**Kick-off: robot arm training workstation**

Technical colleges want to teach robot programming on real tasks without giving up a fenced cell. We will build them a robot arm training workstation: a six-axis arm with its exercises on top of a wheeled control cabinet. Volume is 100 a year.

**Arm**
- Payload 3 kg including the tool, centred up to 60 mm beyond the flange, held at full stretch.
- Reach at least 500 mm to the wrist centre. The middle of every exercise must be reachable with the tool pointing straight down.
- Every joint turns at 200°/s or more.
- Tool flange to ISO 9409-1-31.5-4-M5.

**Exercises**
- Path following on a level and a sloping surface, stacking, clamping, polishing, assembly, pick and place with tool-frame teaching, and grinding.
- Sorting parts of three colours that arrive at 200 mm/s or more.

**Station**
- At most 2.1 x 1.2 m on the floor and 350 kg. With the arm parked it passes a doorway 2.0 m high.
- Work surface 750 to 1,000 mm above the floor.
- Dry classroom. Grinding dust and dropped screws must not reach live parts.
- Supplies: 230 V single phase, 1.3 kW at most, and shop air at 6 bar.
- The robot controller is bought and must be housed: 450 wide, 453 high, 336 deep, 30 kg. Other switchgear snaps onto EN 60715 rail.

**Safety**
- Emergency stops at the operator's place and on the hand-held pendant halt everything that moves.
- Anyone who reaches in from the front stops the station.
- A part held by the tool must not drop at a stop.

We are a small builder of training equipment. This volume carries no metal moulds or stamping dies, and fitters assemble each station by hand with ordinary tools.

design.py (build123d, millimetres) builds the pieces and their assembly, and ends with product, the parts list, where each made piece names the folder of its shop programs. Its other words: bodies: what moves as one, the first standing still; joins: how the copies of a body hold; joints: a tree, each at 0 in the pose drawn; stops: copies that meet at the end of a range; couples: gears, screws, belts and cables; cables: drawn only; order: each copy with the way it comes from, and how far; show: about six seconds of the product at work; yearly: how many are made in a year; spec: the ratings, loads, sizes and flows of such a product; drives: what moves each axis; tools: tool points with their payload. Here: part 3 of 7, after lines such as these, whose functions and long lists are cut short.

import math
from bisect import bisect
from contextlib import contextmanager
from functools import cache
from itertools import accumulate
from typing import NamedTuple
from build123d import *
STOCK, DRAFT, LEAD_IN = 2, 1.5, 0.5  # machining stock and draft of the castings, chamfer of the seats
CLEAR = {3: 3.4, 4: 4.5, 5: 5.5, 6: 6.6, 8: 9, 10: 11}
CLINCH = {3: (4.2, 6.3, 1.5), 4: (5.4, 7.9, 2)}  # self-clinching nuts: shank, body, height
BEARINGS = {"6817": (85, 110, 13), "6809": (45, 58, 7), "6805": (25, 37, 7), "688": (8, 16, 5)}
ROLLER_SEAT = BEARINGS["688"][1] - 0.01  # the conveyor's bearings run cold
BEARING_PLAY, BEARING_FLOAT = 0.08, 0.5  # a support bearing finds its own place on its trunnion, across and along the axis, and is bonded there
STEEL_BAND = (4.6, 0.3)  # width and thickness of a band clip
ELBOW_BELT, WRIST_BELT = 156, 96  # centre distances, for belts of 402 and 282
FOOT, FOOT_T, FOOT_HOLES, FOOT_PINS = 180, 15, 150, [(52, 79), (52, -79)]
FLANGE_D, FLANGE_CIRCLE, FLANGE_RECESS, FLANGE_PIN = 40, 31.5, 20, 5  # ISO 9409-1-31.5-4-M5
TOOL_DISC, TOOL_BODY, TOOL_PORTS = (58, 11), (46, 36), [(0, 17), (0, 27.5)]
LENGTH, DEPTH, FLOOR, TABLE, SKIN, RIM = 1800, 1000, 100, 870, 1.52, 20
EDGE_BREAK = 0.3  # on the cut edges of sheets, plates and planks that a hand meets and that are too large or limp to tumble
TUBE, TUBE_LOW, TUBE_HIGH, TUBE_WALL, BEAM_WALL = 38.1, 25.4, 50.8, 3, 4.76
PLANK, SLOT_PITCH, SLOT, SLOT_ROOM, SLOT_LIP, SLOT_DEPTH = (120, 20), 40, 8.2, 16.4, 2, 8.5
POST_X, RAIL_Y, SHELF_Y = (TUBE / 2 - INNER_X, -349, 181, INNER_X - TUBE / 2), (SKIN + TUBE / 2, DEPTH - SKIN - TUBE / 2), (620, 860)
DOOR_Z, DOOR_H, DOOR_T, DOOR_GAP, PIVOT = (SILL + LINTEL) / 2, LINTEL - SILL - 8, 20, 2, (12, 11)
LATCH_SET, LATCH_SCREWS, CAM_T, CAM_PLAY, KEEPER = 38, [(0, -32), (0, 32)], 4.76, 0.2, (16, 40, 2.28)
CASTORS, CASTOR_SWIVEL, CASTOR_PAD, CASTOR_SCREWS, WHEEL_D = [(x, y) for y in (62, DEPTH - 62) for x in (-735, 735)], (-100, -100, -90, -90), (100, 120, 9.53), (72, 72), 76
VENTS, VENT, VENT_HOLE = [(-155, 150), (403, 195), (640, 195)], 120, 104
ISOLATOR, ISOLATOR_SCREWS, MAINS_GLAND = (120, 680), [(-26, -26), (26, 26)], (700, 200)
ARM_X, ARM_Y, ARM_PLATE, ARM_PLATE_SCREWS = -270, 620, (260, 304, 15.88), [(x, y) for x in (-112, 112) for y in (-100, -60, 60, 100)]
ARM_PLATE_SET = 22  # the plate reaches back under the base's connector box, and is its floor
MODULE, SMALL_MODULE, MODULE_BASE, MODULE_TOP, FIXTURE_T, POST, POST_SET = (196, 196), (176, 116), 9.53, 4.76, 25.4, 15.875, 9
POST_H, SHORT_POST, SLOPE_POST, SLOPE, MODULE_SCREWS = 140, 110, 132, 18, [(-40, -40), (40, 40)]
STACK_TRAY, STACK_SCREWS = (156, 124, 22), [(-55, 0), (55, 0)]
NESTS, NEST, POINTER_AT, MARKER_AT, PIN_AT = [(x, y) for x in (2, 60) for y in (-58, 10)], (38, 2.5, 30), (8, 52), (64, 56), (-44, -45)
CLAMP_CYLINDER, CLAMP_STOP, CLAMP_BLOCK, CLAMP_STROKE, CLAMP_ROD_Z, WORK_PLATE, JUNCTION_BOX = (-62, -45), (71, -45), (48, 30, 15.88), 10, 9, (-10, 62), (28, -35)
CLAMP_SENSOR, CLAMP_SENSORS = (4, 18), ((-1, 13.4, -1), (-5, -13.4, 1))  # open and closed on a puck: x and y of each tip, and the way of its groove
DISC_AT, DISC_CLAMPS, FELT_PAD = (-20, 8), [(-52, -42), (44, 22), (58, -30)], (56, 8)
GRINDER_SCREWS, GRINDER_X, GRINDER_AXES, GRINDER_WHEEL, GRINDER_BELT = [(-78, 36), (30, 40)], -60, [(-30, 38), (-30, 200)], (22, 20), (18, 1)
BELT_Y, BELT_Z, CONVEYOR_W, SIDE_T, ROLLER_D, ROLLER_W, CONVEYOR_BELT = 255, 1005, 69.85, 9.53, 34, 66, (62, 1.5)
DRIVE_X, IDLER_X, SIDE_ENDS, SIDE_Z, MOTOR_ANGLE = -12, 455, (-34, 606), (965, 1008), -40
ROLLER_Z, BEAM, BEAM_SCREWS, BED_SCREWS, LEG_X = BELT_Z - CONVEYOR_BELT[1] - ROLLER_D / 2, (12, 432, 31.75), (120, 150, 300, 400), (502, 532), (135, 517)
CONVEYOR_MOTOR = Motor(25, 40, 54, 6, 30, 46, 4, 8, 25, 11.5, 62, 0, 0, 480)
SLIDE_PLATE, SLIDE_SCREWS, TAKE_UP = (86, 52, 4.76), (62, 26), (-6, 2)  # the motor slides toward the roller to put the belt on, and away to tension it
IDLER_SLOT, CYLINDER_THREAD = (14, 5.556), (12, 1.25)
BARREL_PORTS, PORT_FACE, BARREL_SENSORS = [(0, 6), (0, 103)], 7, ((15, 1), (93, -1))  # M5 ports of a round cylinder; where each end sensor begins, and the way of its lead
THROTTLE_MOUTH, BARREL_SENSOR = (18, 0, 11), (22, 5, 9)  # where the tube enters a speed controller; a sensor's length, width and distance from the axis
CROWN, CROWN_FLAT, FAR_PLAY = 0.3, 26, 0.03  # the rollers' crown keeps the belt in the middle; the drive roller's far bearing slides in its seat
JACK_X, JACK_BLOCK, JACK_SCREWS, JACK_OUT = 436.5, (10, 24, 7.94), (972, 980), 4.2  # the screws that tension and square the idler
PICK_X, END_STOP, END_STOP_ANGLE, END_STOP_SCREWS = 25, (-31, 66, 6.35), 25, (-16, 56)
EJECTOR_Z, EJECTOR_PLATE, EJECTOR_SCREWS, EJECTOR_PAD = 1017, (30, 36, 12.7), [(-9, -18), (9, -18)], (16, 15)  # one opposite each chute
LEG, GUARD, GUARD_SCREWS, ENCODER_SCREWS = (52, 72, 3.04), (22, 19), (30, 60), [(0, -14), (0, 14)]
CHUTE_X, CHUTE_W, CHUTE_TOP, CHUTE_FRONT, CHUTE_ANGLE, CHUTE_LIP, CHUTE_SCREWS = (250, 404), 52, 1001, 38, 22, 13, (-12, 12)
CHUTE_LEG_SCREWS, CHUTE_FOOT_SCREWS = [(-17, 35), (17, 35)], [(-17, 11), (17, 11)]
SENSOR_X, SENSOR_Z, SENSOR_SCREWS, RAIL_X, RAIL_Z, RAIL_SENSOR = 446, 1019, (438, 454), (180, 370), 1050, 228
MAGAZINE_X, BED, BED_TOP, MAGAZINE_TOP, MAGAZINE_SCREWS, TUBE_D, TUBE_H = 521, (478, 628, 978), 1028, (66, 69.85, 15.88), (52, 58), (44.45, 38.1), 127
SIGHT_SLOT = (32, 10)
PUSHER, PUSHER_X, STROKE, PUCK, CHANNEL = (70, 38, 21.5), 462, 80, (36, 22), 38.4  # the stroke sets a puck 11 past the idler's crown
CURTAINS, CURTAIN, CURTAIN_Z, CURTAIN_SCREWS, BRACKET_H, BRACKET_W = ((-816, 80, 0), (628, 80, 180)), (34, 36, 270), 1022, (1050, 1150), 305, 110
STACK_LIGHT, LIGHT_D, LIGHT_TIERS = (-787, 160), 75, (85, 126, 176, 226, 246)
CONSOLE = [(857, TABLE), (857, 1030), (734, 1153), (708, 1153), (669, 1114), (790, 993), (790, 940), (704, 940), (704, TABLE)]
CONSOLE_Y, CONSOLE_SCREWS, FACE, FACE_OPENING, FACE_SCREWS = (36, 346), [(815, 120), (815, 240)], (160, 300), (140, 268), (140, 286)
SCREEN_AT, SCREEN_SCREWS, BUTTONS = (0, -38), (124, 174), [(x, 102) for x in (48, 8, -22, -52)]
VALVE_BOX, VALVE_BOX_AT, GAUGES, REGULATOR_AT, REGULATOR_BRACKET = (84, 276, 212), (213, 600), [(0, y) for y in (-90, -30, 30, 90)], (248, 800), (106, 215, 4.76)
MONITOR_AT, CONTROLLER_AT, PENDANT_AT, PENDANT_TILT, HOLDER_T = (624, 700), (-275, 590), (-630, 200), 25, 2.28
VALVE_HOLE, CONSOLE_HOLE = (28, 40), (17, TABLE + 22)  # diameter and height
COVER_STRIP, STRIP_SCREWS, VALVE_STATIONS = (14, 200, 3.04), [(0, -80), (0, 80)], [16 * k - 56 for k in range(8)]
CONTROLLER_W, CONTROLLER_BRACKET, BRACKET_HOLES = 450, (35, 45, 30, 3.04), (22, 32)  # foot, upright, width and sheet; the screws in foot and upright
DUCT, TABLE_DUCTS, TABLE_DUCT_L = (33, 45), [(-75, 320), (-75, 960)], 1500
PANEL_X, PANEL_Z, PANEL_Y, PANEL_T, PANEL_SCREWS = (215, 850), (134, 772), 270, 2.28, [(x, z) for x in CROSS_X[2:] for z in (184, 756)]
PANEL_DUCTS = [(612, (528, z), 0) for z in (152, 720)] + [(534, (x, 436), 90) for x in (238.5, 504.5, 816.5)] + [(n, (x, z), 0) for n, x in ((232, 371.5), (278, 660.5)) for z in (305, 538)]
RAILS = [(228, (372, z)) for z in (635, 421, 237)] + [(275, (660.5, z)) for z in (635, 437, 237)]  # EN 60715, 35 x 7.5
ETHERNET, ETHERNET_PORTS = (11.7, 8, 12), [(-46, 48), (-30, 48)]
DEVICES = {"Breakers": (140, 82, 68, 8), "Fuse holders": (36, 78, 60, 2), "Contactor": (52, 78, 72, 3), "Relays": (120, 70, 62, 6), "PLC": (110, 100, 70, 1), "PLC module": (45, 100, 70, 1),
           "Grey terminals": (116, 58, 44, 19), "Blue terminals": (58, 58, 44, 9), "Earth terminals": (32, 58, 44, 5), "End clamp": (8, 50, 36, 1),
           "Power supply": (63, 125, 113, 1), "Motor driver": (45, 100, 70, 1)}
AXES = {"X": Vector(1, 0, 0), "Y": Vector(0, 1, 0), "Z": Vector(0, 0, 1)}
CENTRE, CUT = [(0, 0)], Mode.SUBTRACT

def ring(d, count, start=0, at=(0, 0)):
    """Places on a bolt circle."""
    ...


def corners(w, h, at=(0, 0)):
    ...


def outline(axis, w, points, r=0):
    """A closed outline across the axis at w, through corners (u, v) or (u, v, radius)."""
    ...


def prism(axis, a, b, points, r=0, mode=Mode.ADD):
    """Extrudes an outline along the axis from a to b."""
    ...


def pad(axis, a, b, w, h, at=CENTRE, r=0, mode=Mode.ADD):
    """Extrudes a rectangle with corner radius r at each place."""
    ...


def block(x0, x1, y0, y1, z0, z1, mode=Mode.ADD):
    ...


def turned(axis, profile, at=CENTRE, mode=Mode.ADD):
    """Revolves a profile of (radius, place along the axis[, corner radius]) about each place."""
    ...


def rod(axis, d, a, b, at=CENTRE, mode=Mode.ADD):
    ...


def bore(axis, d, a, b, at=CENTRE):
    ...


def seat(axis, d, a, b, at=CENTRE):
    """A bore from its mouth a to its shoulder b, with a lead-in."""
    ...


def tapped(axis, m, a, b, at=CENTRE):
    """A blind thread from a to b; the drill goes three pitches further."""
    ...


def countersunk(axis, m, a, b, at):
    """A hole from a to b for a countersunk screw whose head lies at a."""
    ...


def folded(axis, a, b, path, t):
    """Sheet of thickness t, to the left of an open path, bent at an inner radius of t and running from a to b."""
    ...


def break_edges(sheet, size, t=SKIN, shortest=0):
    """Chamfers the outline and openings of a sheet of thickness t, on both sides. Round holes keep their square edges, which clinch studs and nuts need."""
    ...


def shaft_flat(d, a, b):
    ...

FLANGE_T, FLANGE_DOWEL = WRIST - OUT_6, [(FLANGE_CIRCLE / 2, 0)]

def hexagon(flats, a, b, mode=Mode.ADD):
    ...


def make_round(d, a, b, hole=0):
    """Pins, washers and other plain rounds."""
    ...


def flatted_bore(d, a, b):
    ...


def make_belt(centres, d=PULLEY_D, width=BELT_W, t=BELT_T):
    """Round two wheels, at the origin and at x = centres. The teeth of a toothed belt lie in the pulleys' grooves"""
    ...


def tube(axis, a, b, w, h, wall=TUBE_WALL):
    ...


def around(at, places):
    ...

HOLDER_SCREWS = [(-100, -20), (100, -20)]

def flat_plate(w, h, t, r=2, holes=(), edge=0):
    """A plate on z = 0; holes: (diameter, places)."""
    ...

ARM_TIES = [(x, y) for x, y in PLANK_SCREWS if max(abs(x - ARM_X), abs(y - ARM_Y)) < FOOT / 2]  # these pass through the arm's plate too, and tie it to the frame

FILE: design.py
@cache
def make_arm_plate(edge=EDGE_BREAK):
    w, d, t = ARM_PLATE
    with BuildPart() as plate:
        pad("Z", 0, t, w, d, [(0, ARM_PLATE_SET)], 10)
        break_edges(plate, edge, t)
        bore("Z", CLEAR[6], 0, t, ARM_PLATE_SCREWS + around((-ARM_X, -ARM_Y), ARM_TIES))
        bore("Z", 10, 0, t, corners(FOOT_HOLES, FOOT_HOLES))
        bore("Z", 5.99, 0, t, [(y, -x) for x, y in FOOT_PINS])
    return plate.part


def duct_screws(length):
    return [(x, 0) for x in ((-(length // 4), length // 4) if length < 1000 else (30 - length / 2, 0, length / 2 - 30))]


def turned_by(places, angle):
    return [(-v, u) if angle else (u, v) for u, v in places]


RAIL_SCREWS = [p for n, at in RAILS for p in around(at, duct_screws(n))]
PANEL_NUTS = [p for n, at, angle in PANEL_DUCTS for p in around(at, turned_by(duct_screws(n), angle))] + RAIL_SCREWS


@cache
def make_mounting_panel():
    """Lies in x and z of the bench, seen from the front."""
    with BuildPart() as panel:
        prism("Z", 0, PANEL_T, [(x, z) for x, z in zip((*PANEL_X, *PANEL_X[::-1]), (PANEL_Z[0], PANEL_Z[0], PANEL_Z[1], PANEL_Z[1]))], 4)
        bore("Z", CLINCH[4][0], 0, PANEL_T, PANEL_NUTS)
        bore("Z", CLEAR[6], 0, PANEL_T, PANEL_SCREWS)
    return panel.part


def holder_path():
    """Foot, riser, ledge and back of the pendant's holder, in y and z."""
    down = Vector(math.cos(math.radians(PENDANT_TILT)), -math.sin(math.radians(PENDANT_TILT)))
    corner = Vector(0, 92) + down * 58
    back = corner + Vector(-down.Y, down.X) * 130
    return [(-40, 0), (0, 0), (0, 92), (corner.X, corner.Y), (back.X, back.Y)]


@cache
def make_pendant_holder():
    with BuildPart() as holder:
        folded("X", -125, 125, holder_path(), HOLDER_T)
        bore("Z", CLEAR[4], 0, HOLDER_T, HOLDER_SCREWS)
    return holder.part


# ---------------------------------------------------------------- the task modules
def post_places(size):
    return corners(size[0] - 2 * POST_SET, size[1] - 2 * POST_SET)


@cache
def module_base(size):
    with BuildPart() as base:
        pad("Z", 0, MODULE_BASE, *size, r=2)
        countersunk("Z", 5, 0, MODULE_BASE, post_places(size))
        bore("Z", CLEAR[5], 0, MODULE_BASE, MODULE_SCREWS)
    return base.part


def make_module_base():
    return module_base(MODULE)


def make_small_module_base():
    return module_base(SMALL_MODULE)


def slope_top(height):
    return Plane((0, 0, height)).rotated((SLOPE, 0, 0))


@cache
def post(height, sloping=False):
    top = slope_top(height) if sloping else Plane.XY.offset(height)
    with BuildPart() as bar:
        pad("Z", 0, height + 10, POST, POST)
        split(bisect_by=top, keep=Keep.BOTTOM)
        tapped("Z", 5, 0, 12)
        add([top * Pos(0, 0, -depth) * Solid.make_cylinder(d / 2, depth + 1) for d, depth in ((5, 9 if sloping else 13), (4.2, 11.4 if sloping else 15.4))], mode=CUT)
    return bar.part


SLOPE_RUN = MODULE[1] - 2 * POST_SET
SLOPE_POSTS, SLOPE_PLATE = (SLOPE_POST, SLOPE_POST + SLOPE_RUN * math.tan(math.radians(SLOPE))), (MODULE[0], SLOPE_RUN / math.cos(math.radians(SLOPE)) + 2 * POST_SET)


def make_post():
    return post(POST_H)


def make_short_post():
    return post(SHORT_POST)


def make_low_slope_post():
    return post(SLOPE_POSTS[0], True)


def make_high_slope_post():
    return post(SLOPE_POSTS[1], True)


def module_top(size, *holes, t=MODULE_TOP):
    with BuildPart() as top:
        pad("Z", 0, t, *size, r=2)
        countersunk("Z", 5, t, 0, post_places(size))
        for d, at in holes:
            bore("Z", d, 0, t, at)
    return top.part


PAIR, CYLINDER_SCREWS, CYLINDER_PORTS, STOP_SCREWS, JUNCTION_SCREWS = [(-16, 0), (16, 0)], [(-16, -10), (16, 10)], [(-6, 0), (6, 0)], [(0, -12), (0, 12)], [(-45, 25), (45, 25)]


def make_path_plate():
    return module_top(MODULE)


def make_slope_plate():
    return module_top(SLOPE_PLATE)


def make_stacking_plate():
    return module_top(MODULE, (4, STACK_SCREWS))


def make_clamp_plate():
    return module_top(MODULE, (4, around(CLAMP_CYLINDER, CYLINDER_SCREWS) + around(CLAMP_STOP, STOP_SCREWS) + around(WORK_PLATE, PAIR)), (CLEAR[4], around(JUNCTION_BOX, JUNCTION_SCREWS)))


def make_polishing_plate():
    return module_top(SMALL_MODULE, (5, [DISC_AT, *DISC_CLAMPS]), t=FIXTURE_T)


def make_hub_plate():
    return module_top(SMALL_MODULE, (CLEAR[5], [(0, 20)]))


def make_handling_tray():
    """A puck lies on the ledge of each nest"""
    d, depth, opening = NEST
    with BuildPart() as tray:
        add(module_top(MODULE, (opening, NESTS), (CLEAR[4], [POINTER_AT, MARKER_AT]), (4.99, [PIN_AT])))
        bore("Z", d, MODULE_TOP - depth, MODULE_TOP, NESTS)
    return tray.part


def make_grinder_plate():
    return module_top(MODULE, (CLEAR[5], GRINDER_SCREWS))


@cache
def make_stacking_tray():
    w, d, h = STACK_TRAY
    with BuildPart() as tray:
        pad("Z", 0, h, w, d, r=6)
        pad("Z", 8, h, w - 16, d - 16, r=9, mode=CUT)
        bore("Z", CLEAR[4], 0, 8, STACK_SCREWS)
    return tray.part


JAW_X, JAW_LIFT = 36, 0.4  # from the cylinder's middle, and over the plate


def make_clamp_block():
    """The moving jaw, screwed onto the piston rod at x = 0."""
    length, w, h = CLAMP_BLOCK
    with BuildPart() as jaw:
        pad("Z", 0, h, length, w, [(length / 2, 0)], 3)
        tapped("X", 5, 0, 12, [(0, CLAMP_ROD_Z - JAW_LIFT)])
    return jaw.part


def make_clamp_stop():
    return flat_plate(16, 40, MODULE_BASE, 2, ((CLEAR[4], tuple(STOP_SCREWS)),))


def make_work_plate():
    return flat_plate(130, 44, MODULE_TOP, 6, ((CLEAR[4], tuple(PAIR)),))


def make_disc_clamp():
    return flat_plate(34, 18, MODULE_BASE, 4, ((CLEAR[5], ((0, 0),)),))


def turned_piece(profile, thread=0):
    with BuildPart() as piece:
        turned("Z", profile)
        if thread:
            tapped("Z", thread, 0, 9)
    return piece.part


def make_work_disc():
    return turned_piece([(2.75, 0), (41, 0), (42, 1), (42, 17), (41, 18), (5, 18), (5, 12), (2.75, 12)])


def make_work_hub():
    return turned_piece([(2.75, 0), (30, 0), (31, 1), (31, 30), (28, 33), (17, 33), (17, 40), (16, 41), (5, 41), (5, 12), (2.75, 12)])


def make_hub_cap():
    """The arm fits it over the hub's spigot."""
    return turned_piece([(0, 8.5), (17.1, 8.5), (17.1, 1), (18.1, 0), (25, 0), (26, 1), (26, 15), (25, 16), (0, 16)])


@cache
def make_polishing_holder():
    """Takes the suction tool's place on the flange, with the same screws; its felt pad, under z = 0, peels off to reach them."""
    r, t, pilot = TOOL_DISC[0] / 2, 16, FLANGE_RECESS / 2 - 0.01
    with BuildPart() as holder:
        turned("Z", [(0, 0), (r - 1, 0), (r, 1), (r, t - 1), (r - 1, t), (pilot, t), (pilot, t + 2), (pilot - LEAD_IN, t + 2.5), (0, t + 2.5)])
        bore("Z", CLEAR[5], 0, t, ring(FLANGE_CIRCLE, 4, 45))
        bore("Z", 9.5, 0, 6, ring(FLANGE_CIRCLE, 4, 45))
        bore("Z", FLANGE_PIN + 0.03, t - 7, t, FLANGE_DOWEL)
    return holder.part


def make_pointer():
    """The tip on which tool frames are taught."""
    return turned_piece([(0, 0), (10, 0), (10.5, 0.5), (10.5, 14), (4.5, 32), (0.8, 58), (0, 58)], 4)


def make_marker():
    return turned_piece([(0, 0), (8, 0), (8.5, 0.5), (8.5, 21), (7.5, 22), (0, 22)], 4)


def make_puck():
    r, h = PUCK[0] / 2, PUCK[1]
    return turned_piece([(0, 0), (r - 1, 0), (r, 1), (r, h - 1), (r - 1, h), (0, h)])


# ---------------------------------------------------------------- the conveyor
# Its pieces have x and z of the bench; y runs from the middle of the belt.
INSIDE, OUTSIDE = CONVEYOR_W / 2, CONVEYOR_W / 2 + SIDE_T
MOTOR_AT = ring(2 * WRIST_BELT, 1, MOTOR_ANGLE, (DRIVE_X, ROLLER_Z))[0]
GUARD_AT = [ring(2 * r, 1, MOTOR_ANGLE, (DRIVE_X, ROLLER_Z))[0] for r in GUARD_SCREWS]
SIDE_SCREWS, SENSOR_FEET = [(x, ROLLER_Z) for x in BEAM_SCREWS + BED_SCREWS], [(x, SIDE_Z[1] - 7) for x in SENSOR_SCREWS]
RAIL_FEET, JACK_FEET = [(x, SIDE_Z[1] - 7) for x in RAIL_X], [(JACK_X, z) for z in JACK_SCREWS]
EJECTOR_FEET, ROLLER_SEATS = [p for x in CHUTE_X for p in around((x, EJECTOR_Z), EJECTOR_SCREWS)], (BEARINGS["688"][1] + FAR_PLAY, ROLLER_SEAT)

@cache
def conveyor_side(front, edge):
    """Lies from y = 0 to its thickness. The front one carries the motor and is notched for the chutes."""
    (x0, x1), (z0, z1), (mx, mz) = SIDE_ENDS, SIDE_Z, MOTOR_AT
    drop = [(mx - 36, mz - 30, 12), (mx + 39, mz - 30, 12), (mx + 39, z0, 5)] if front else []
    notches = [p for x in CHUTE_X[::-1] for p in ((x + 27, z1), (x + 27, CHUTE_TOP), (x - 27, CHUTE_TOP), (x - 27, z1))] if front else []
    with BuildPart() as side:
        prism("Y", 0, SIDE_T, [(x0, z0, 10), *drop, (x1, z0, 3), (x1, z1, 3), *notches, (x0, z1, 10)])
        break_edges(side, edge, SIDE_T)
        bore("Y", 13, 0, SIDE_T, [(DRIVE_X, ROLLER_Z)])
        seat("Y", ROLLER_SEATS[front], *((SIDE_T, SIDE_T - BEARINGS["688"][2]) if front else (0, BEARINGS["688"][2] + BEARING_FLOAT)), [(DRIVE_X, ROLLER_Z)])
        bore("Y", CLEAR[4], 0, SIDE_T, SIDE_SCREWS)
        extrude(Face(outline("Y", 0, corners(*IDLER_SLOT, (IDLER_X, ROLLER_Z)), IDLER_SLOT[1] / 2)), SIDE_T, dir=AXES["Y"], mode=CUT)  # the idler slides here to tension the belt
        bore("Y", 3, 0, SIDE_T, SENSOR_FEET + JACK_FEET + (GUARD_AT if front else RAIL_FEET))
        bore("Y", 4, 0, SIDE_T, corners(*SLIDE_SCREWS, MOTOR_AT) if front else EJECTOR_FEET)
        tapped("Z", 3, z1, z1 - 7, [(x, SIDE_T / 2) for x in END_STOP_SCREWS])
        if front:
            bore("Y", CONVEYOR_MOTOR.pilot + 2.5, 0, SIDE_T, [MOTOR_AT])
            tapped("Z", 3, CHUTE_TOP, CHUTE_TOP - 6, [(x + u, SIDE_T / 2) for x in CHUTE_X for u in CHUTE_SCREWS])
    return side.part


def make_conveyor_front(edge=EDGE_BREAK):
    return conveyor_side(True, edge)


def make_conveyor_back(edge=EDGE_BREAK):
    return conveyor_side(False, edge)


@cache
def make_take_up_plate():
    """Carries the conveyor's motor; its slots lie along the toothed belt."""
    w, h, t = SLIDE_PLATE
    with BuildPart() as plate:
        pad("Z", 0, t, w, h, r=5)
        bore("Z", CONVEYOR_MOTOR.pilot + 0.3, 0, t)
        bore("Z", 4, 0, t, ring(CONVEYOR_MOTOR.circle, 4, 45))
        with BuildSketch():
            with Locations(*corners(*SLIDE_SCREWS, ring(-sum(TAKE_UP), 1, MOTOR_ANGLE)[0])):
                SlotCenterToCenter(TAKE_UP[1] - TAKE_UP[0], 4.8, rotation=MOTOR_ANGLE)
        extrude(amount=t, mode=CUT)
    return plate.part


BEAM_Z = BELT_Z - CONVEYOR_BELT[1] - BEAM[2] / 2


@cache
def make_conveyor_beam():
    """The belt slides on it."""
    with BuildPart() as beam:
        tube("X", BEAM[0], BEAM[1], CONVEYOR_W, BEAM[2], BEAM_WALL)
        bore("Y", 4, -INSIDE, INSIDE, [(x, ROLLER_Z - BEAM_Z) for x in BEAM_SCREWS])
    return beam.part


DRIVE_PULLEY, DRIVE_END = OUTSIDE + 2, OUTSIDE + GUARD[1] + 14
ROLLER_RIM = [(ROLLER_D / 2 - CROWN - 0.5, ROLLER_W / 2), (ROLLER_D / 2 - CROWN, ROLLER_W / 2 - 0.5), (ROLLER_D / 2, CROWN_FLAT / 2)]


@cache
def make_drive_roller():
    w, back = ROLLER_W / 2, -INSIDE - 6
    with BuildPart() as roller:
        turned("Z", [(0, back), (3.5, back), (4, back + 0.5), (4, -INSIDE), (5, -INSIDE), (5, -w), *[(r, -z) for r, z in ROLLER_RIM], *ROLLER_RIM[::-1], (5, w), (5, INSIDE), (4, INSIDE),
                     (4, DRIVE_END - 0.5), (3.5, DRIVE_END), (0, DRIVE_END)])
        shaft_flat(8, DRIVE_PULLEY, DRIVE_END)
    return roller.part


def make_idler_roller():
    w, d, width = ROLLER_W / 2, ROLLER_SEAT, BEARINGS["688"][2]
    half = [(6.5, w - width), (d / 2, w - width), (d / 2, w - LEAD_IN), (d / 2 + LEAD_IN, w), *ROLLER_RIM]
    return turned_piece(half + [(u, -v) for u, v in half[::-1]])


@cache
def make_idler_axle():
    shoulder = ROLLER_W / 2 - BEARINGS["688"][2]
    half = [(0, INSIDE), (3.7, INSIDE), (4, INSIDE - 0.3), (4, shoulder), (9.525 / 2, shoulder)]
    with BuildPart() as axle:
        turned("Z", half + [(u, -v) for u, v in half[::-1]])
        for way in (-1, 1):
            tapped("Z", 4, way * INSIDE, way * (INSIDE - 9))
    return axle.part


@cache
def make_jack_block():
    """Lies on a side at z = 0; its screw runs along x above the origin, against the head of the idler's screw."""
    w, h, t = JACK_BLOCK
    with BuildPart() as jack:
        pad("Z", 0, t, w, h, [(0, 4.5 - h / 2)], 1)
        bore("Z", CLEAR[3], 0, t, [(0, z - ROLLER_Z) for z in JACK_SCREWS])
        bore("X", 3, -w / 2, w / 2, [(0, JACK_OUT)])
    return jack.part


END_STOP_HOLES = [(x, way * (INSIDE + SIDE_T / 2)) for x in END_STOP_SCREWS for way in (-1, 1)]


@cache
def make_end_stop():
    """The belt runs a puck into its V, which holds it in the middle at the pick place."""
    (x0, x1, t), angle = END_STOP, math.radians(END_STOP_ANGLE)
    apex = PICK_X - PUCK[0] / 2 / math.sin(angle)
    arm = [(apex + INSIDE / math.tan(angle), INSIDE, 10), (x1, INSIDE, 2), (x1, OUTSIDE, 2), (x0, OUTSIDE, 10)]
    with BuildPart() as stop:
        prism("Z", 0, t, [(apex, 0, 4), *arm, *[(x, -y, r) for x, y, r in arm[::-1]]])
        bore("Z", CLEAR[3], 0, t, END_STOP_HOLES)
    return stop.part


@cache
def make_ejector_plate():
    """The cylinder is screwed into it at the origin."""
    w, h, t = EJECTOR_PLATE
    with BuildPart() as plate:
        pad("Z", 0, t, w, h, [(0, 11 - h / 2)], 3)
        bore("Z", CYLINDER_THREAD[0], 0, t)
        bore("Z", CLEAR[4], 0, t, EJECTOR_SCREWS)
    return plate.part


@cache
def make_ejector_pad():
    r, length = EJECTOR_PAD[0] / 2, EJECTOR_PAD[1]
    with BuildPart() as ejector:
        turned("Z", [(0, 0), (r - LEAD_IN, 0), (r, LEAD_IN), (r, length - LEAD_IN), (r - LEAD_IN, length), (0, length)])
        tapped("Z", 4, 0, 10)
    return ejector.part


@cache
def make_conveyor_leg():
    """Its back at y = 0, its foot toward -y."""
    w, foot, t = LEG
    with BuildPart() as leg:
        folded("X", -w / 2, w / 2, [(-foot, 0), (0, 0), (0, ROLLER_Z + 9 - TABLE)], t)
        bore("Y", CLEAR[4], -t, 0, [(x, ROLLER_Z - TABLE) for x in (-15, 15)])
        with BuildSketch():
            with Locations((0, -56.5)):
                SlotCenterToCenter(13, CLEAR[5], rotation=90)
        extrude(amount=t, mode=CUT)
    return leg.part


@cache
def make_belt_guard():
    """Over the pulleys at the origin and along x; its rim lies at z = 0."""
    (r, h), at = GUARD, [(x, 0) for x in GUARD_SCREWS]
    with BuildPart() as guard:
        pad("Z", 0, h, WRIST_BELT + 2 * r, 2 * r - 0.2, [(WRIST_BELT / 2, 0)], r - 0.2)
        fillet(guard.faces().sort_by(Axis.Z)[-1].edges(), 1.5)
        pad("Z", 0, h - 2, WRIST_BELT + 2 * r - 4, 2 * r - 4.2, [(WRIST_BELT / 2, 0)], r - 2.2, CUT)
        rod("Z", 8, 0, h - 1, at)
        bore("Z", CLEAR[3], 0, h, at + ENCODER_SCREWS)
        bore("Z", 10, 0, h)
    return guard.part


CHUTE_RUN = BELT_Y - OUTSIDE - 4 - CHUTE_FRONT - SKIN
CHUTE_DROP = CHUTE_RUN * math.tan(math.radians(CHUTE_ANGLE))
CHUTE_TAB = [(x, TABLE + z - CHUTE_TOP) for x, z in CHUTE_LEG_SCREWS]


@cache
def make_chute():
    """The origin lies under the bend at its top."""
    slope = Rot(CHUTE_ANGLE, 0, 0)
    with BuildPart() as lips:
        folded("Y", 12 - math.hypot(CHUTE_RUN, CHUTE_DROP), -12, [(-CHUTE_W / 2, CHUTE_LIP), (-CHUTE_W / 2, 0), (CHUTE_W / 2, 0), (CHUTE_W / 2, CHUTE_LIP)], SKIN)
    with BuildPart() as chute:
        folded("X", 2 * SKIN - CHUTE_W / 2, CHUTE_W / 2 - 2 * SKIN, [(SKIN - CHUTE_RUN, CHUTE_TAB[0][1] - 7), (SKIN - CHUTE_RUN, SKIN * math.tan(math.radians(CHUTE_ANGLE)) - CHUTE_DROP), (0, 0), (4 + SIDE_T, 0)], SKIN)
        add(slope * lips.part)
        bore("Z", CLEAR[3], 0, SKIN, [(x, 4 + SIDE_T / 2) for x in CHUTE_SCREWS])
        bore("Y", CLEAR[3], -CHUTE_RUN, SKIN - CHUTE_RUN, CHUTE_TAB)
    return chute.part


CHUTE_FOOT = CHUTE_TOP - CHUTE_DROP - TABLE


@cache
def make_chute_leg():
    """Its top stops the pucks."""
    with BuildPart() as leg:
        prism("Y", 0, SKIN, [(-CHUTE_W / 2, 0), (CHUTE_W / 2, 0), (CHUTE_W / 2, CHUTE_FOOT + 10), (-CHUTE_W / 2, CHUTE_FOOT + 10)], 1)
        bore("Y", CLEAR[3], 0, SKIN, CHUTE_LEG_SCREWS + CHUTE_FOOT_SCREWS)
    return leg.part


@cache
def make_chute_foot():
    with BuildPart() as foot:
        folded("X", -CHUTE_W / 2, CHUTE_W / 2, [(SKIN, CHUTE_FOOT_SCREWS[0][1] + 7), (SKIN, 0), (54, 0)], SKIN)
        bore("Y", CLEAR[3], SKIN, 2 * SKIN, CHUTE_FOOT_SCREWS)
        bore("Z", CLEAR[5], 0, SKIN, [(0, 2 * SLOT_PITCH - CHUTE_FRONT)])
    return foot.part


@cache
def make_sensor_bracket():
    z = SENSOR_FEET[0][1] - SENSOR_Z
    with BuildPart() as bracket:
        prism("Y", 0, LEG[2], [(-14, z - 6, 2), (14, z - 6, 2), (14, 14, 12), (-14, 14, 12)])
        bore("Y", 12.3, 0, LEG[2])
        bore("Y", CLEAR[3], 0, LEG[2], [(x - SENSOR_X, z) for x in SENSOR_SCREWS])
    return bracket.part


RAIL_SENSOR_SCREWS = [(RAIL_SENSOR + x, RAIL_Z) for x in (-8, 8)]


@cache
def make_sensor_rail():
    (a, low), (b, _), top = *RAIL_FEET, RAIL_Z + 6
    with BuildPart() as rail:
        prism("Y", 0, LEG[2], [(a - 8, low - 6), (a + 8, low - 6), (a + 8, top - 12), (b - 8, top - 12), (b - 8, low - 6), (b + 8, low - 6), (b + 8, top), (a - 50, top), (a - 50, top - 12), (a - 8, top - 12)], 2)
        bore("Y", CLEAR[3], 0, LEG[2], RAIL_FEET)
        bore("Y", 3, 0, LEG[2], RAIL_SENSOR_SCREWS)
    return rail.part


PUSHER_Z, BED_WALL, ROD_SEAT = BELT_Z + 11, PUSHER_X + PUSHER[0] + STROKE + 4, PUSHER_X + PUSHER[0] - BED[1]
BED_CHANNEL = (BED_WALL - BED[0] + 16, CHANNEL, [((BED_WALL + BED[0] - 16) / 2, 0)])


@cache
def make_magazine_bed():
    x0, x1, z0 = BED
    with BuildPart() as bed:
        block(x0, x1, -INSIDE, INSIDE, z0, BED_TOP)
        pad("Z", BELT_Z, BED_TOP, *BED_CHANNEL, 6, CUT)
        pad("Y", -INSIDE, 0, *SIGHT_SLOT, [(MAGAZINE_X, BED_TOP - SIGHT_SLOT[1] / 2)], mode=CUT)
        tapped("Z", 4, BED_TOP, BED_TOP - 10, corners(*MAGAZINE_SCREWS, (MAGAZINE_X, 0)))
        for way in (-1, 1):
            tapped("Y", 4, way * INSIDE, way * (INSIDE - 10), [(x, ROLLER_Z) for x in BED_SCREWS])
        bore("X", CYLINDER_THREAD[0], x1, BED_WALL, [(0, PUSHER_Z)])
    return bed.part


@cache
def make_magazine_top():
    w, d, t = MAGAZINE_TOP
    with BuildPart() as top:
        pad("Z", 0, t, w, d, r=3)
        bore("Z", TUBE_D[1], 0, t)
        seat("Z", TUBE_D[0] + 0.15, t, 6)
        bore("Z", CLEAR[4], 0, t, corners(*MAGAZINE_SCREWS))
    return top.part


def make_magazine_tube():
    return make_round(TUBE_D[0], 0, TUBE_H, TUBE_D[1])


@cache
def make_pusher():
    length, w, h = PUSHER
    with BuildPart() as pusher:
        pad("Z", 0, h, length, w, [(length / 2, 0)], 3)
        tapped("X", 4, length, length - 11, [(0, PUSHER_Z - BELT_Z)])
    return pusher.part


# ---------------------------------------------------------------- brackets, console and valve box
CURTAIN_FEET, UPRIGHT_SCREWS = [(-34, y) for y in (-SLOT_PITCH, SLOT_PITCH)], [(-MODULE_BASE / 2, y) for y in (-36, 0, 36)]


@cache
def make_curtain_upright():
    """The bar is screwed to its face at x = 0."""
    t, w = MODULE_BASE, BRACKET_W / 2
    half = [(w, t), (w, t + 12), (17, 70, 30), (17, BRACKET_H, 3)]
    with BuildPart() as upright:
        prism("X", -t, 0, half + [(-p[0], *p[1:]) for p in half[::-1]])
        bore("X", CLEAR[5], -t, 0, [(0, z - TABLE) for z in CURTAIN_SCREWS])
        tapped("Z", 5, t, t + 12, UPRIGHT_SCREWS)
    return upright.part


@cache
def make_curtain_foot():
    with BuildPart() as foot:
        pad("Z", 0, MODULE_BASE, 64, BRACKET_W, [(-26, 0)], 5)
        countersunk("Z", 5, 0, MODULE_BASE, UPRIGHT_SCREWS)
        bore("Z", CLEAR[5], 0, MODULE_BASE, CURTAIN_FEET)
    return foot.part


CONSOLE_IN = (CONSOLE_Y[0] + SKIN, CONSOLE_Y[1] - SKIN)
CONSOLE_FACE = Plane(((CONSOLE[1][0] + CONSOLE[2][0]) / 2, sum(CONSOLE_Y) / 2, (CONSOLE[1][1] + CONSOLE[2][1]) / 2), x_dir=(1, 0, -1), z_dir=(1, 0, 1))


@cache
def make_console_side(edge=EDGE_BREAK):
    radii = (0, 2, 2, 2, 0, 1, 1, 2, 0)
    with BuildPart() as side:
        prism("Y", 0, SKIN, [(*p, r * SKIN) for p, r in zip(CONSOLE, radii)])
        break_edges(side, edge)
    return side.part


@cache
def make_console_front():
    with BuildPart() as skin:
        folded("Y", *CONSOLE_IN, CONSOLE[:5], SKIN)
        add(CONSOLE_FACE * Pos(0, 0, -2) * flat_plate(*FACE_OPENING, 3, 3), mode=CUT)
        add([CONSOLE_FACE * Pos(u, v, -2) * Solid.make_cylinder(CLINCH[3][0] / 2, 3) for u, v in corners(*FACE_SCREWS)], mode=CUT)
    return skin.part


@cache
def make_console_back():
    start = (CONSOLE[4][0] + SKIN / math.sqrt(2), CONSOLE[4][1] - SKIN / math.sqrt(2))
    with BuildPart() as skin:
        folded("Y", *CONSOLE_IN, [start, *CONSOLE[5:]], SKIN)
        bore("X", CONSOLE_HOLE[0], CONSOLE[-1][0], CONSOLE[-1][0] + SKIN, [(TABLE_DUCTS[0][1], CONSOLE_HOLE[1])])
    return skin.part


@cache
def make_console_floor():
    with BuildPart() as floor:
        block(CONSOLE[-1][0] + SKIN, CONSOLE[0][0] - SKIN, *CONSOLE_IN, 0, SKIN)
        bore("Z", CLEAR[5], 0, SKIN, CONSOLE_SCREWS)
    return floor.part


@cache
def make_console_plate(edge=EDGE_BREAK):
    with BuildPart() as plate:
        pad("Z", 0, SKIN, *FACE, r=3)
        pad("Z", 0, SKIN, 110, 160, [SCREEN_AT], 2, CUT)
        bore("Z", CLEAR[3], 0, SKIN, corners(*FACE_SCREWS) + corners(*SCREEN_SCREWS, SCREEN_AT))
        bore("Z", 22.5, 0, SKIN, BUTTONS)
        break_edges(plate, edge)
    return plate.part


VALVE_FEET = [(0, way * 4 * SLOT_PITCH) for way in (-1, 1)]


@cache
def make_valve_box():
    w, d, h = (VALVE_BOX[0] / 2 - SKIN, VALVE_BOX[1] / 2, VALVE_BOX[2])
    with BuildPart() as box:
        folded("X", -w, w, [(-d - 34, 0), (SKIN - d, 0), (SKIN - d, h - SKIN), (d - SKIN, h - SKIN), (d - SKIN, 0), (d + 34, 0)], SKIN)
        bore("Z", CLEAR[5], 0, SKIN, VALVE_FEET)
        bore("Z", 24.4, h - SKIN, h, GAUGES)
        bore("Y", VALVE_HOLE[0], d - SKIN, d, [(0, VALVE_HOLE[1])])
    return box.part


def make_valve_box_side(edge=EDGE_BREAK):
    return flat_plate(VALVE_BOX[1], VALVE_BOX[2], SKIN, 2 * SKIN, edge=edge)


STRIP_PLACES = [(way * (VALVE_BOX[1] / 2 - SKIN - COVER_STRIP[0] / 2), 0) for way in (-1, 1)]
VALVE_COVER_SCREWS = [p for at in STRIP_PLACES for p in around(at, STRIP_SCREWS)]


def make_valve_box_cover(edge=EDGE_BREAK):
    return flat_plate(VALVE_BOX[1], VALVE_BOX[2], SKIN, 2 * SKIN, ((CLEAR[5], tuple(VALVE_COVER_SCREWS)),), edge)


def make_cover_strip():
    return flat_plate(*COVER_STRIP, 0, ((4, tuple(STRIP_SCREWS)),))


REGULATOR_SCREWS, SHUT_OFF_SCREWS, REGULATOR_FEET = [(32, 165), (32, 195)], [(-24, 177), (-24, 203)], [(x, SLOT_PITCH) for x in (-35, 35)]


@cache
def make_regulator_bracket():
    w, h, t = REGULATOR_BRACKET
    with BuildPart() as bracket:
        folded("X", -w / 2, w / 2, [(0, h), (0, 0), (54, 0)], t)
        bore("Y", CLEAR[4], 0, t, REGULATOR_SCREWS + SHUT_OFF_SCREWS)
        bore("Z", CLEAR[5], 0, t, REGULATOR_FEET)
    return bracket.part


# ---------------------------------------------------------------- bought parts of the bench
@cache
def make_slot_nut(m):
    """It also rolls into a slot from above; the sprung ball keeps it where it is put."""
    half = [(3.9, -0.5), (3.9, -SLOT_LIP), (6.8, -SLOT_LIP), (6.8, -3), (4, -7, 2)]
    with BuildPart() as nut:
        prism("X", -10, 10, half + [(-p[0], *p[1:]) for p in half[::-1]])
        turned("Z", [(0, -SLOT_DEPTH), (1.7, -SLOT_DEPTH, 1.2), (1.7, -7), (0, -7)], [(7, 0)])
        bore("Z", m, -7, 0)
    return nut.part


CASTOR_H, CASTOR_TRAIL = FLOOR + SKIN - CASTOR_PAD[2], 30


@cache
def make_castor_plate():
    with BuildPart() as plate:
        add(flat_plate(92, 92, 3, 8, ((CLEAR[8], tuple(corners(*CASTOR_SCREWS))),)))
        rod("Z", 66, 3, 10)
    return plate.part


@cache
def make_castor_fork():
    """Stands on the floor under the swivel's middle, the wheel trailing to +x."""
    top, axle = CASTOR_H - 10, [(CASTOR_TRAIL, WHEEL_D / 2)]
    with BuildPart() as fork:
        prism("Y", -20, 20, [(-28, top), (-22, top - 26, 10), (CASTOR_TRAIL, 14, 16), (CASTOR_TRAIL + 24, WHEEL_D / 2, 12), (30, top)])
        block(-40, 80, -17, 17, 0, top - 3, CUT)
        rod("Y", 10, -20, 20, axle)
        rod("Y", 15, -24, -20, axle)
        rod("Y", 15, 20, 24, axle)
        block(-52, -20, -12, 12, top - 6, top - 3)  # brake pedal
    return fork.part


@cache
def make_castor_wheel():
    with BuildPart() as wheel:
        turned("Y", [(5.05, -16), (WHEEL_D / 2, -16, 6), (WHEEL_D / 2, 16, 6), (5.05, 16)], [(CASTOR_TRAIL, WHEEL_D / 2)])
    return wheel.part


@cache
def make_vent():
    """Snaps into the floor, whose top is z = 0."""
    edge = VENT_HOLE / 2
    with BuildPart() as vent:
        pad("Z", 0, 10, VENT, VENT, r=4)
        chamfer(vent.faces().sort_by(Axis.Z)[-1].edges(), 3)
        pad("Z", 0, 10, 46, 5, [(x, 10 * k - 45) for x in (-25, 25) for k in range(10)], mode=CUT)
        for way in (-1, 1):
            prism("Y", -15, 15, [(way * u, v) for u, v in ((edge - 1.6, 0), (edge - 0.1, 0), (edge - 0.1, -SKIN - 0.05), (edge + 0.5, -SKIN - 0.05), (edge - 0.6, -6), (edge - 1.6, -6))])
    return vent.part


@cache
def make_hinge_pin():
    with BuildPart() as pin:
        turned("Z", [(0, -11), (3, -11), (3, 0), (4, 0), (4, 6), (6.5, 6), (6.5, 11.5), (0, 11.5)])
        hexagon(4, 8, 11.5, CUT)
    return pin.part


CAM_Z = DOOR_T + KEEPER[2] + CAM_PLAY


@cache
def make_latch_housing():
    """On the door's face at z = 0; +z goes into the cabinet."""
    with BuildPart() as housing:
        pad("Z", -6, 0, 28, 88, r=13)
        fillet(housing.faces().sort_by(Axis.Z)[0].edges(), 2)
        rod("Z", 16, 0, CAM_Z - 0.1)
        bore("Z", 12.06, -6, CAM_Z)
        bore("Z", 4, -5, 0, LATCH_SCREWS)
    return housing.part


@cache
def make_latch_handle():
    with BuildPart() as handle:
        pad("Z", -10, -6.05, 15, 58, [(0, -2)], 7)
        rod("Z", 13, -12, -10, [(0, 22)])
        pad("Z", -12, -8, 1.6, 7, [(0, 22)], mode=CUT)  # keyhole
        rod("Z", 12, -6.05, CAM_Z)
        pad("Z", CAM_Z, CAM_Z + CAM_T - 0.1, 8, 8)
        bore("Z", 5, CAM_Z - 7, CAM_Z + CAM_T)
    return handle.part


def duct_slots(length):
    count = length // 14
    return [14 * (k - (count - 1) / 2) for k in range(count)]


@cache
def make_duct(length):
    """Slotted duct along x, its floor on z = 0."""
    w, h = DUCT[0] / 2, DUCT[1]
    half = [(w, 0), (w, h - 7), (w - 1.8, h - 5), (w - 1.8, h - 3), (w - 1.2, h - 3), (w - 1.2, h - 2), (w - 1.8, h - 1.2), (w - 3, h - 1.2), (w - 3, h - 5.5), (w - 1.5, h - 7.5), (w - 1.5, 1.5)]
    with BuildPart() as duct:
        prism("X", -length / 2, length / 2, half + [(-u, v) for u, v in half[::-1]])
        pad("Y", -w, w, 6, h - 20, [(x, h / 2 - 1) for x in duct_slots(length)], mode=CUT)
        bore("Z", CLEAR[5] if length > 1000 else CLEAR[4], 0, 1.5, duct_screws(length))
    return duct.part


@cache
def make_duct_lid(length):
    w, h = DUCT[0] / 2, DUCT[1]
    half = [(w, h), (w, h - 4.6), (w - 1, h - 4.6), (w - 1.7, h - 3.05), (w - 1.1, h - 3.05), (w - 1.1, h - 1.2)]
    with BuildPart() as lid:
        prism("X", -length / 2, length / 2, half + [(-u, v) for u, v in half[::-1]])
    return lid.part


@cache
def make_rail(length):
    half = [(13.5, 0), (13.5, 6.5), (17.5, 6.5), (17.5, 7.5), (12.5, 7.5), (12.5, 1)]
    with BuildPart() as rail:
        prism("X", -length / 2, length / 2, half + [(-u, v) for u, v in half[::-1]])
        bore("Z", CLEAR[4], 0, 1, duct_screws(length))
    return rail.part


@cache
def make_device(name):
    """Snaps onto a 35 mm rail on z = 0. Each pole has a terminal above and below."""
    w, h, depth, poles = DEVICES[name]
    shoulder, nose = (depth - 4, h / 2 - 14) if poles == 1 else (0.72 * depth, 0.28 * h)
    half = [(17.6, 7.5), (17.6, 6.45), (17, 6.45), (17.8, 3.5), (19, 3.5), (19, 22), (21, 22), (21, 3.5), (h / 2, 3.5), (h / 2, shoulder), (nose, shoulder), (nose, depth)]
    xs = [w * ((k + 0.5) / poles - 0.5) for k in range(poles)]
    with BuildPart() as device:
        prism("X", -w / 2, w / 2, half + [(-u, v) for u, v in half[::-1]])
        if poles > 1:
            pad("Z", shoulder - 2, depth, 0.6, h, [((a + b) / 2, 0) for a, b in zip(xs, xs[1:])], mode=CUT)
            pad("Z", shoulder - 4, shoulder, *[min(6, w / poles - 2.4)] * 2, [(x, way * (h / 2 - 7)) for x in xs for way in (-1, 1)], mode=CUT)
        if name == "Breakers":
            pad("Z", depth, depth + 8, 12, 7, [(x, 4) for x in xs])
        if name == "PLC":
            pad("Y", -h / 2, ETHERNET[2] - h / 2, *ETHERNET[:2], ETHERNET_PORTS, mode=CUT)
    return device.part


@cache
def make_ethernet_plug():
    with BuildPart() as plug:
        pad("Y", 0, ETHERNET[2], *ETHERNET[:2])
        pad("Y", -16, 0, ETHERNET[0] + 1.5, ETHERNET[1] + 2, r=2)
    return plug.part


CONTROLLER_PORTS, CONTROLLER_SCREWS = [(-80, 60 + 24 * k) for k in range(4)] + [(-170, 330), (-80, 156)], corners(138, 406, (-141, 233))
CONTROLLER_SIDES = [(y - CONTROLLER_AT[1], BRACKET_HOLES[1]) for y in SHELF_Y]


@cache
def make_controller():
    """Its front at y = 0, its feet on z = 0."""
    with BuildPart() as case:
        pad("Y", 0, 310, CONTROLLER_W, 440, [(0, 233)], 4)
        rod("Z", 30, 0, 13, corners(390, SHELF_Y[1] - SHELF_Y[0], (0, sum(SHELF_Y) / 2 - CONTROLLER_AT[1])))
        block(-220, -62, 0, 6, 20, 446, CUT)
        for x in (-54, 130):
            block(x, x + 2, 0, 1.5, 13, 453, CUT)
        bore("Y", 4, 6, 14, CONTROLLER_SCREWS)
        for way in (-1, 1):
            bore("X", 6, way * CONTROLLER_W / 2, way * (CONTROLLER_W / 2 - 12), CONTROLLER_SIDES)
        pad("Y", 0, 1.5, 52, 104, [(96, 150)], 3, CUT)
        pad("Y", 0, 2, 70, 3, [(178, 70 + 7 * k) for k in range(18)] + [(x, 310 + 7 * k) for x in (0, 80) for k in range(8)], mode=CUT)
    return case.part


@cache
def make_controller_front():
    with BuildPart() as front:
        block(-220, -62, -2, 6, 20, 446)
        pad("Y", -26, -2, 30, 120, [(-196, 200)], 3)
        rod("Y", 20, -22, -2, CONTROLLER_PORTS)
        rod("Y", 14, -10, -2, [(x, z) for x in (-130, -95) for z in (300, 335, 370)])
        bore("Y", CLEAR[4], -2, 6, CONTROLLER_SCREWS)
    return front.part


@cache
def make_pendant():
    """Its back on z = 0, its lower edge on y = 0."""
    with BuildPart() as pendant:
        pad("Z", 0, 44, 290, 180, [(0, 90)], 22)
        fillet(pendant.edges().filter_by(Plane.XY), 6)
        pad("Z", 42, 44, 160, 124, [(-38, 92)], mode=CUT)
        rod("Z", 12, 44, 66, [(100, 60)])
        rod("Z", 30, 44, 60, [(104, 142)])
        pad("Z", 44, 45.5, 14, 14, [(58, 40 + 22 * k) for k in range(6)], 3)
    return pendant.part


@cache
def make_isolator():
    with BuildPart() as isolator:
        pad("Z", 0, 6, 68, 68, r=6)
        rod("Z", 62, 6, 18)
        rod("Z", 44, -56, 0)
        bore("Z", 4, 0, 5, ISOLATOR_SCREWS)
    return isolator.part


@cache
def make_isolator_knob():
    with BuildPart() as knob:
        rod("Z", 40, 18, 22)
        prism("Y", -6, 6, [(-24, 22), (24, 22), (18, 40, 4), (-18, 40, 4)])
    return knob.part


@cache
def panel_device(d, behind, *front):
    """A round device whose thread d passes through a panel at z = 0 to a ring nut."""
    with BuildPart() as device:
        turned("Z", [(0, -behind), (d / 2, -behind), (d / 2, 0), *front])
    return device.part


def make_push_button():
    return panel_device(22, 40, (14, 0), (14, 8), (11, 8), (11, 12, 2), (0, 12))


def make_emergency_stop():
    return panel_device(22, 40, (15, 0), (15, 8), (10, 8), (10, 18), (20, 18), (20, 32, 6), (0, 33))


def make_gauge():
    return panel_device(24, 30, (24, 0), (24, 5, 2), (18, 5), (18, 3), (0, 3))


def make_gland():
    return turned_piece([(4.5, -10), (12, -10), (12, 0), (15, 0), (15, 6), (12, 6), (12, 24, 6), (4.5, 24)])


def make_beam_sensor():
    return panel_device(12, 8, (11, 0), (11, 24, 3), (0, 24))


@cache
def make_touch_panel():
    with BuildPart() as panel:
        pad("Z", 0, 7, 140, 190, r=5)
        pad("Z", -32, 0, 108, 158, r=3)
        pad("Z", 6, 7, 92, 152, mode=CUT)
        bore("Z", 3, 0, 5.5, corners(*SCREEN_SCREWS))
    return panel.part


@cache
def make_curtain_bar():
    """Its back at x = 0."""
    d, w, h = CURTAIN
    with BuildPart() as bar:
        pad("Z", 10, h - 10, d - 2, w, [(d / 2 - 1, 0)], 2)
        bore("X", 5, 0, 9, [(0, z - CURTAIN_Z) for z in CURTAIN_SCREWS])
    return bar.part


@cache
def make_curtain_caps():
    """The two end caps and the lens between them."""
    d, w, h = CURTAIN
    with BuildPart() as caps:
        for z in (0, h - 10):
            pad("Z", z, z + 10, d, w + 2, [(d / 2, 0)], 3)
        block(d - 2, d, 4 - w / 2, w / 2 - 4, 10, h - 10)
    return caps.part


LIGHT_SCREWS = [(-27, 0), (27, 0)]


@cache
def make_light_foot():
    r, (pole, top) = LIGHT_D / 2, LIGHT_TIERS[:2]
    with BuildPart() as foot:
        turned("Z", [(0, 0), (35, 0), (35, 9), (20, 9), (15, 26), (11, 26), (11, pole), (r - 4, pole), (r, pole + 8), (r, top), (0, top)])
        bore("Z", CLEAR[5], 0, 9, LIGHT_SCREWS)
        rod("Y", 22, -r - 0.5, 0, [(0, top - 17)])  # buzzer
        bore("Y", 2, -r - 0.5, 3 - r, ring(11, 6, at=(0, top - 17)))
    return foot.part


def light_tier(k):
    return make_round(LIGHT_D - 2 * (k < 3), LIGHT_TIERS[k], LIGHT_TIERS[k + 1], 64 * (k < 3))


@cache
def make_monitor():
    """The screen leans back from its lower edge over the origin."""
    with BuildPart() as screen:
        pad("X", -18, 0, 400, 262, [(0, 131)], 5)
        pad("X", -34, -18, 260, 150, [(0, 120)], 20)
        pad("X", -1.5, 0, 378, 232, [(0, 135)], mode=CUT)
    with BuildPart() as monitor:
        pad("Z", 0, 18, 170, 250, [(-30, -20)], 25)
        prism("Y", -35, 35, [(-36, 18), (6, 18), (-50, 215), (-82, 205)])
        add(Pos(0, 0, 112) * Rot(0, -19, 0) * screen.part)
    return monitor.part


def wheel_room(at, way):
    """The pocket round one of the grinder's wheels, open toward the other."""
    (d, w), (y, z) = GRINDER_WHEEL, at
    pad("X", GRINDER_X - w / 2 - 0.5, GRINDER_X + w / 2 + 0.5, d + 5, 2 * d + 5, [(y, z + way * d / 2)], mode=CUT)


@cache
def make_grinder_frame():
    with BuildPart() as frame:
        pad("Z", 0, 6, 150, 104, [(-18, 0)], 6)
        prism("Y", -4, 14, [(-50, 6), (52, 6), (58, 100, 10), (-2, 220), (-52, 220), (-42, 146), (-18, 110, 30), (-22, 60), (-50, 50)])
        pad("Y", -46, -4, 44, 44, [(GRINDER_X - 2, 28)], 5)
        wheel_room(GRINDER_AXES[0], 1)
        bore("X", 9, GRINDER_X, -40, GRINDER_AXES[:1])
        rod("X", 8, 50, 84, [(5, 104)])
        rod("X", 20, 84, 102, [(5, 104)])
        bore("Z", CLEAR[5], 0, 6, GRINDER_SCREWS)
    return frame.part


@cache
def make_grinder_motor():
    with BuildPart() as motor:
        turned("X", [(0, 20), (4.03, 20), (4.03, -4), (26, -4), (26, 166, 8), (0, 166)], GRINDER_AXES[:1])
    return motor.part


@cache
def make_grinder_head():
    """The hood with the top wheel's pin, and the bearing block of the drive wheel."""
    with BuildPart() as head:
        pad("Y", -46, -4, 44, 44, [(GRINDER_X + 2, GRINDER_AXES[1][1])], 8)
        wheel_room(GRINDER_AXES[1], -1)
        rod("X", 8, GRINDER_X - 15, GRINDER_X + 15, GRINDER_AXES[1:])
        pad("Y", -44, -4, 32, 40, [(-22, 36)], 3)
        bore("X", 8.06, -38, -6, GRINDER_AXES[:1])
        block(-46, -38, -6, -4, 52, 180)
        block(-46, -30, -6, -4, 50, 56)
    return head.part


def make_grinder_drive_wheel():
    r, w, end = GRINDER_WHEEL[0] / 2, GRINDER_WHEEL[1] / 2, 19.5 - GRINDER_X
    return turned_piece([(0, -w), (r, -w), (r, w), (4, w), (4, end), (0, end)])


def make_grinder_top_wheel():
    return make_round(GRINDER_WHEEL[0], -GRINDER_WHEEL[1] / 2, GRINDER_WHEEL[1] / 2, 8.06)


def make_grinder_belt():
    return make_belt(GRINDER_AXES[1][1] - GRINDER_AXES[0][1], GRINDER_WHEEL[0], *GRINDER_BELT)


@cache
def footed_box(w, d, h, foot, m=5):
    """A unit with a flange at each end of x."""
    with BuildPart() as unit:
        pad("Z", 0, 3, w + 30, d, r=3)
        pad("Z", 3, h, w, d, r=2)
        bore("Z", CLEAR[m], 0, 3, [(-foot, 0), (foot, 0)])
    return unit.part


MANIFOLD_FEET = [(0, -80), (0, 80)]


@cache
def make_valve_manifold():
    with BuildPart() as manifold:
        add(footed_box(140, 56, 30, MANIFOLD_FEET[1][1]))
        pad("Z", 30, 82, 15, 56, [(x, 0) for x in VALVE_STATIONS], 2)
    return manifold.part


@cache
def make_filter_regulator():
    """Its back at y = 0."""
    at = [(REGULATOR_SCREWS[0][0], -22)]
    with BuildPart() as unit:
        pad("Z", 155, 205, 44, 44, at, 4)
        turned("Z", [(0, 80), (17, 80, 10), (17, 205), (14, 205), (14, 236), (9, 236), (9, 242), (0, 242)], at)
        rod("X", 14, at[0][0] - 40, at[0][0] + 40, [(-22, 190)])
        bore("Y", 4, -9, 0, REGULATOR_SCREWS)
    return unit.part


@cache
def make_regulator_cap():
    with BuildPart() as cap:
        turned("Z", [(0, 242), (9, 242), (9, 236), (12, 236), (12, 246, 3), (0, 246)], [(REGULATOR_SCREWS[0][0], -22)])
    return cap.part


@cache
def make_shut_off_valve():
    """On the regulator's inlet, its back at y = 0. Its knob takes a padlock."""
    x = SHUT_OFF_SCREWS[0][0]
    with BuildPart() as valve:
        pad("Z", 170, 210, 32, 44, [(x, -22)], 4)
        rod("Z", 26, 210, 216, [(x, -22)])
        pad("Z", 216, 228, 34, 6, [(x, -22)], 2)
        bore("Y", 5, -25, -19, [(x - 10, 222)])
        bore("Y", 4, -9, 0, SHUT_OFF_SCREWS)
    return valve.part


@cache
def make_clamp_cylinder():
    with BuildPart() as cylinder:
        pad("Z", 0, 18, 46, 30, r=3)
        bore("X", 8.06, -8, CLAMP_STROKE - 3, [(0, CLAMP_ROD_Z)])
        bore("X", 6.06, 0, 23, [(0, CLAMP_ROD_Z)])
        bore("Z", CLEAR[4], 0, 18, CYLINDER_SCREWS)
        bore("Z", 5, 12, 18, CYLINDER_PORTS)
        for _, y, way in CLAMP_SENSORS:
            bore("X", CLAMP_SENSOR[0], -10 * way, 23 * way, [(y, CLAMP_ROD_Z)])
    return cylinder.part


@cache
def make_clamp_sensor():
    """Its set screw jams it in the cylinder's groove."""
    d, length = CLAMP_SENSOR
    with BuildPart() as sensor:
        rod("Z", d, 0, length)
        bore("X", 2, -d, d, [(0, length - 3)])
    return sensor.part


@cache
def make_clamp_rod():
    with BuildPart() as clamp_rod:
        turned("X", [(0, -8), (4, -8), (4, -3), (3, -3), (3, JAW_X - 4), (2.5, JAW_X - 4), (2.5, JAW_X + 10), (0, JAW_X + 10)], [(0, CLAMP_ROD_Z)])
    return clamp_rod.part


@cache
def make_junction_box():
    with BuildPart() as box:
        pad("Z", -40, 0, 110, 76, r=4)
        bore("Z", 4, -8, 0, JUNCTION_SCREWS)
    return box.part


@cache
def make_rail_sensor():
    with BuildPart() as sensor:
        prism("Y", -12, 0, [(-15, 6), (-15, -6), (4, -6), (4, -26), (15, -26), (15, 6)], 1)
        bore("Y", CLEAR[3], -12, 0, [(x - RAIL_SENSOR, 0) for x, _ in RAIL_SENSOR_SCREWS])
    return sensor.part


@cache
def make_conveyor_encoder():
    with BuildPart() as encoder:
        turned("Z", [(7.03, 0), (20, 0), (20, 40, 3), (0, 40), (0, 16.05), (7.03, 16.05)])
        bore("Z", 3, 0, 7, ENCODER_SCREWS)
    return encoder.part


@cache
def make_encoder_hub():
    """The flat of the roller's shaft turns it."""
    with BuildPart() as hub:
        rod("Z", 14, 0.5, 16)
        add(flatted_bore(8, 0, 16), mode=CUT)
    return hub.part


NOSE = BED[1] - BED_WALL


@cache
def make_cylinder():
    """ISO 6432, bore 10; its nose M12 points to -z."""
    with BuildPart() as cylinder:
        turned("Z", [(2.03, -NOSE), (6, -NOSE), (6, 0), (8, 0), (8, 14), (6.5, 14), (6.5, STROKE + 14), (8, STROKE + 14), (8, STROKE + 30), (0, STROKE + 30), (0, STROKE + 16), (5.03, STROKE + 16), (5.03, 10), (2.03, 10)])
        bore("Y", 10, PORT_FACE, 9, BARREL_PORTS)
        bore("Y", 5, PORT_FACE - 4.2, PORT_FACE, BARREL_PORTS)
        bore("Z", 1.5, BARREL_PORTS[0][1], BARREL_PORTS[1][1], [(0, 3.4)])
    return cylinder.part


@cache
def make_speed_controller():
    """An elbow with a needle and its lock nut, which throttles the air that leaves the cylinder."""
    reach, _, level = THROTTLE_MOUTH
    with BuildPart() as throttle:
        hexagon(8, 0, 4)
        turned("Z", [(0, -3.2), (2.5, -3.2), (2.5, 4), (4.8, 4), (4.8, 17), (1.5, 17), (1.5, 22), (3, 22), (3, 26), (0, 26)])
        hexagon(7, 17, 19)
        rod("X", 9, 0, reach, [(0, level)])
        bore("Z", 2, -4, level + 2)
        bore("X", 1.5, 0, reach, [(0, level)])
        bore("X", 4, 7, reach, [(0, level)])
    return throttle.part


@cache
def make_cylinder_sensor():
    """It lies on the barrel; the lead leaves toward +z."""
    length, w, out = BARREL_SENSOR
    with BuildPart() as sensor:
        pad("Z", 0, length, w / 2, w, [(w / 4 - out, 0)])
        rod("Z", w, 0, length, [(-out, 0)])
    return sensor.part


@cache
def make_sensor_band():
    """Drawn tight round barrel and sensor."""
    (length, w, out), (width, t) = BARREL_SENSOR, STEEL_BAND
    barrel = 2 * out - w
    leave = math.degrees(math.acos((w - barrel) / 2 / out))
    with BuildPart() as band:
        with BuildSketch(Plane.XY.offset(length / 2)):
            for grown, mode in ((2 * t, Mode.ADD), (0, CUT)):
                with BuildLine():
                    on_barrel = ThreePointArc(*[ring(barrel + grown, 1, angle)[0] for angle in (-leave, 0, leave)])
                    on_sensor = ThreePointArc(*[ring(w + grown, 1, angle, (-out, 0))[0] for angle in (leave, 180, -leave)])
                    Line(on_barrel @ 1, on_sensor @ 0)
                    Line(on_sensor @ 1, on_barrel @ 0)
                make_face(mode=mode)
        extrude(amount=width / 2, both=True)
        block(barrel / 2, barrel / 2 + 1.5, -2.5, 2.5, (length - width) / 2, (length + width) / 2)  # its lock
    return band.part


@cache
def make_piston_rod():
    piston = 10
    with BuildPart() as piston_rod:
        rod("Z", 4, ROD_SEAT - 8.8, piston)
        rod("Z", 10, piston, piston + 6)
    return piston_rod.part


def make_pendant_screen():
    with BuildPart() as screen:
        pad("Z", 42, 43.5, 160, 124, [(-38, 92)])
    return screen.part


def make_touch_screen():
    with BuildPart() as screen:
        pad("Z", 6, 6.8, 92, 152)
    return screen.part


# ---------------------------------------------------------------- assembly
# Each put() places copies and is a step of the order of assembly.
PIECES, COPIES, BODIES, JOINS, JOINTS, COUPLES, DRIVES, MOTORS, ORDER = {}, {}, {"frame": []}, [], [], [], [], {}, [[]]
UP, DOWN, FLIP = (0, 0, 1), (0, 0, -1), Rot(180, 0, 0)
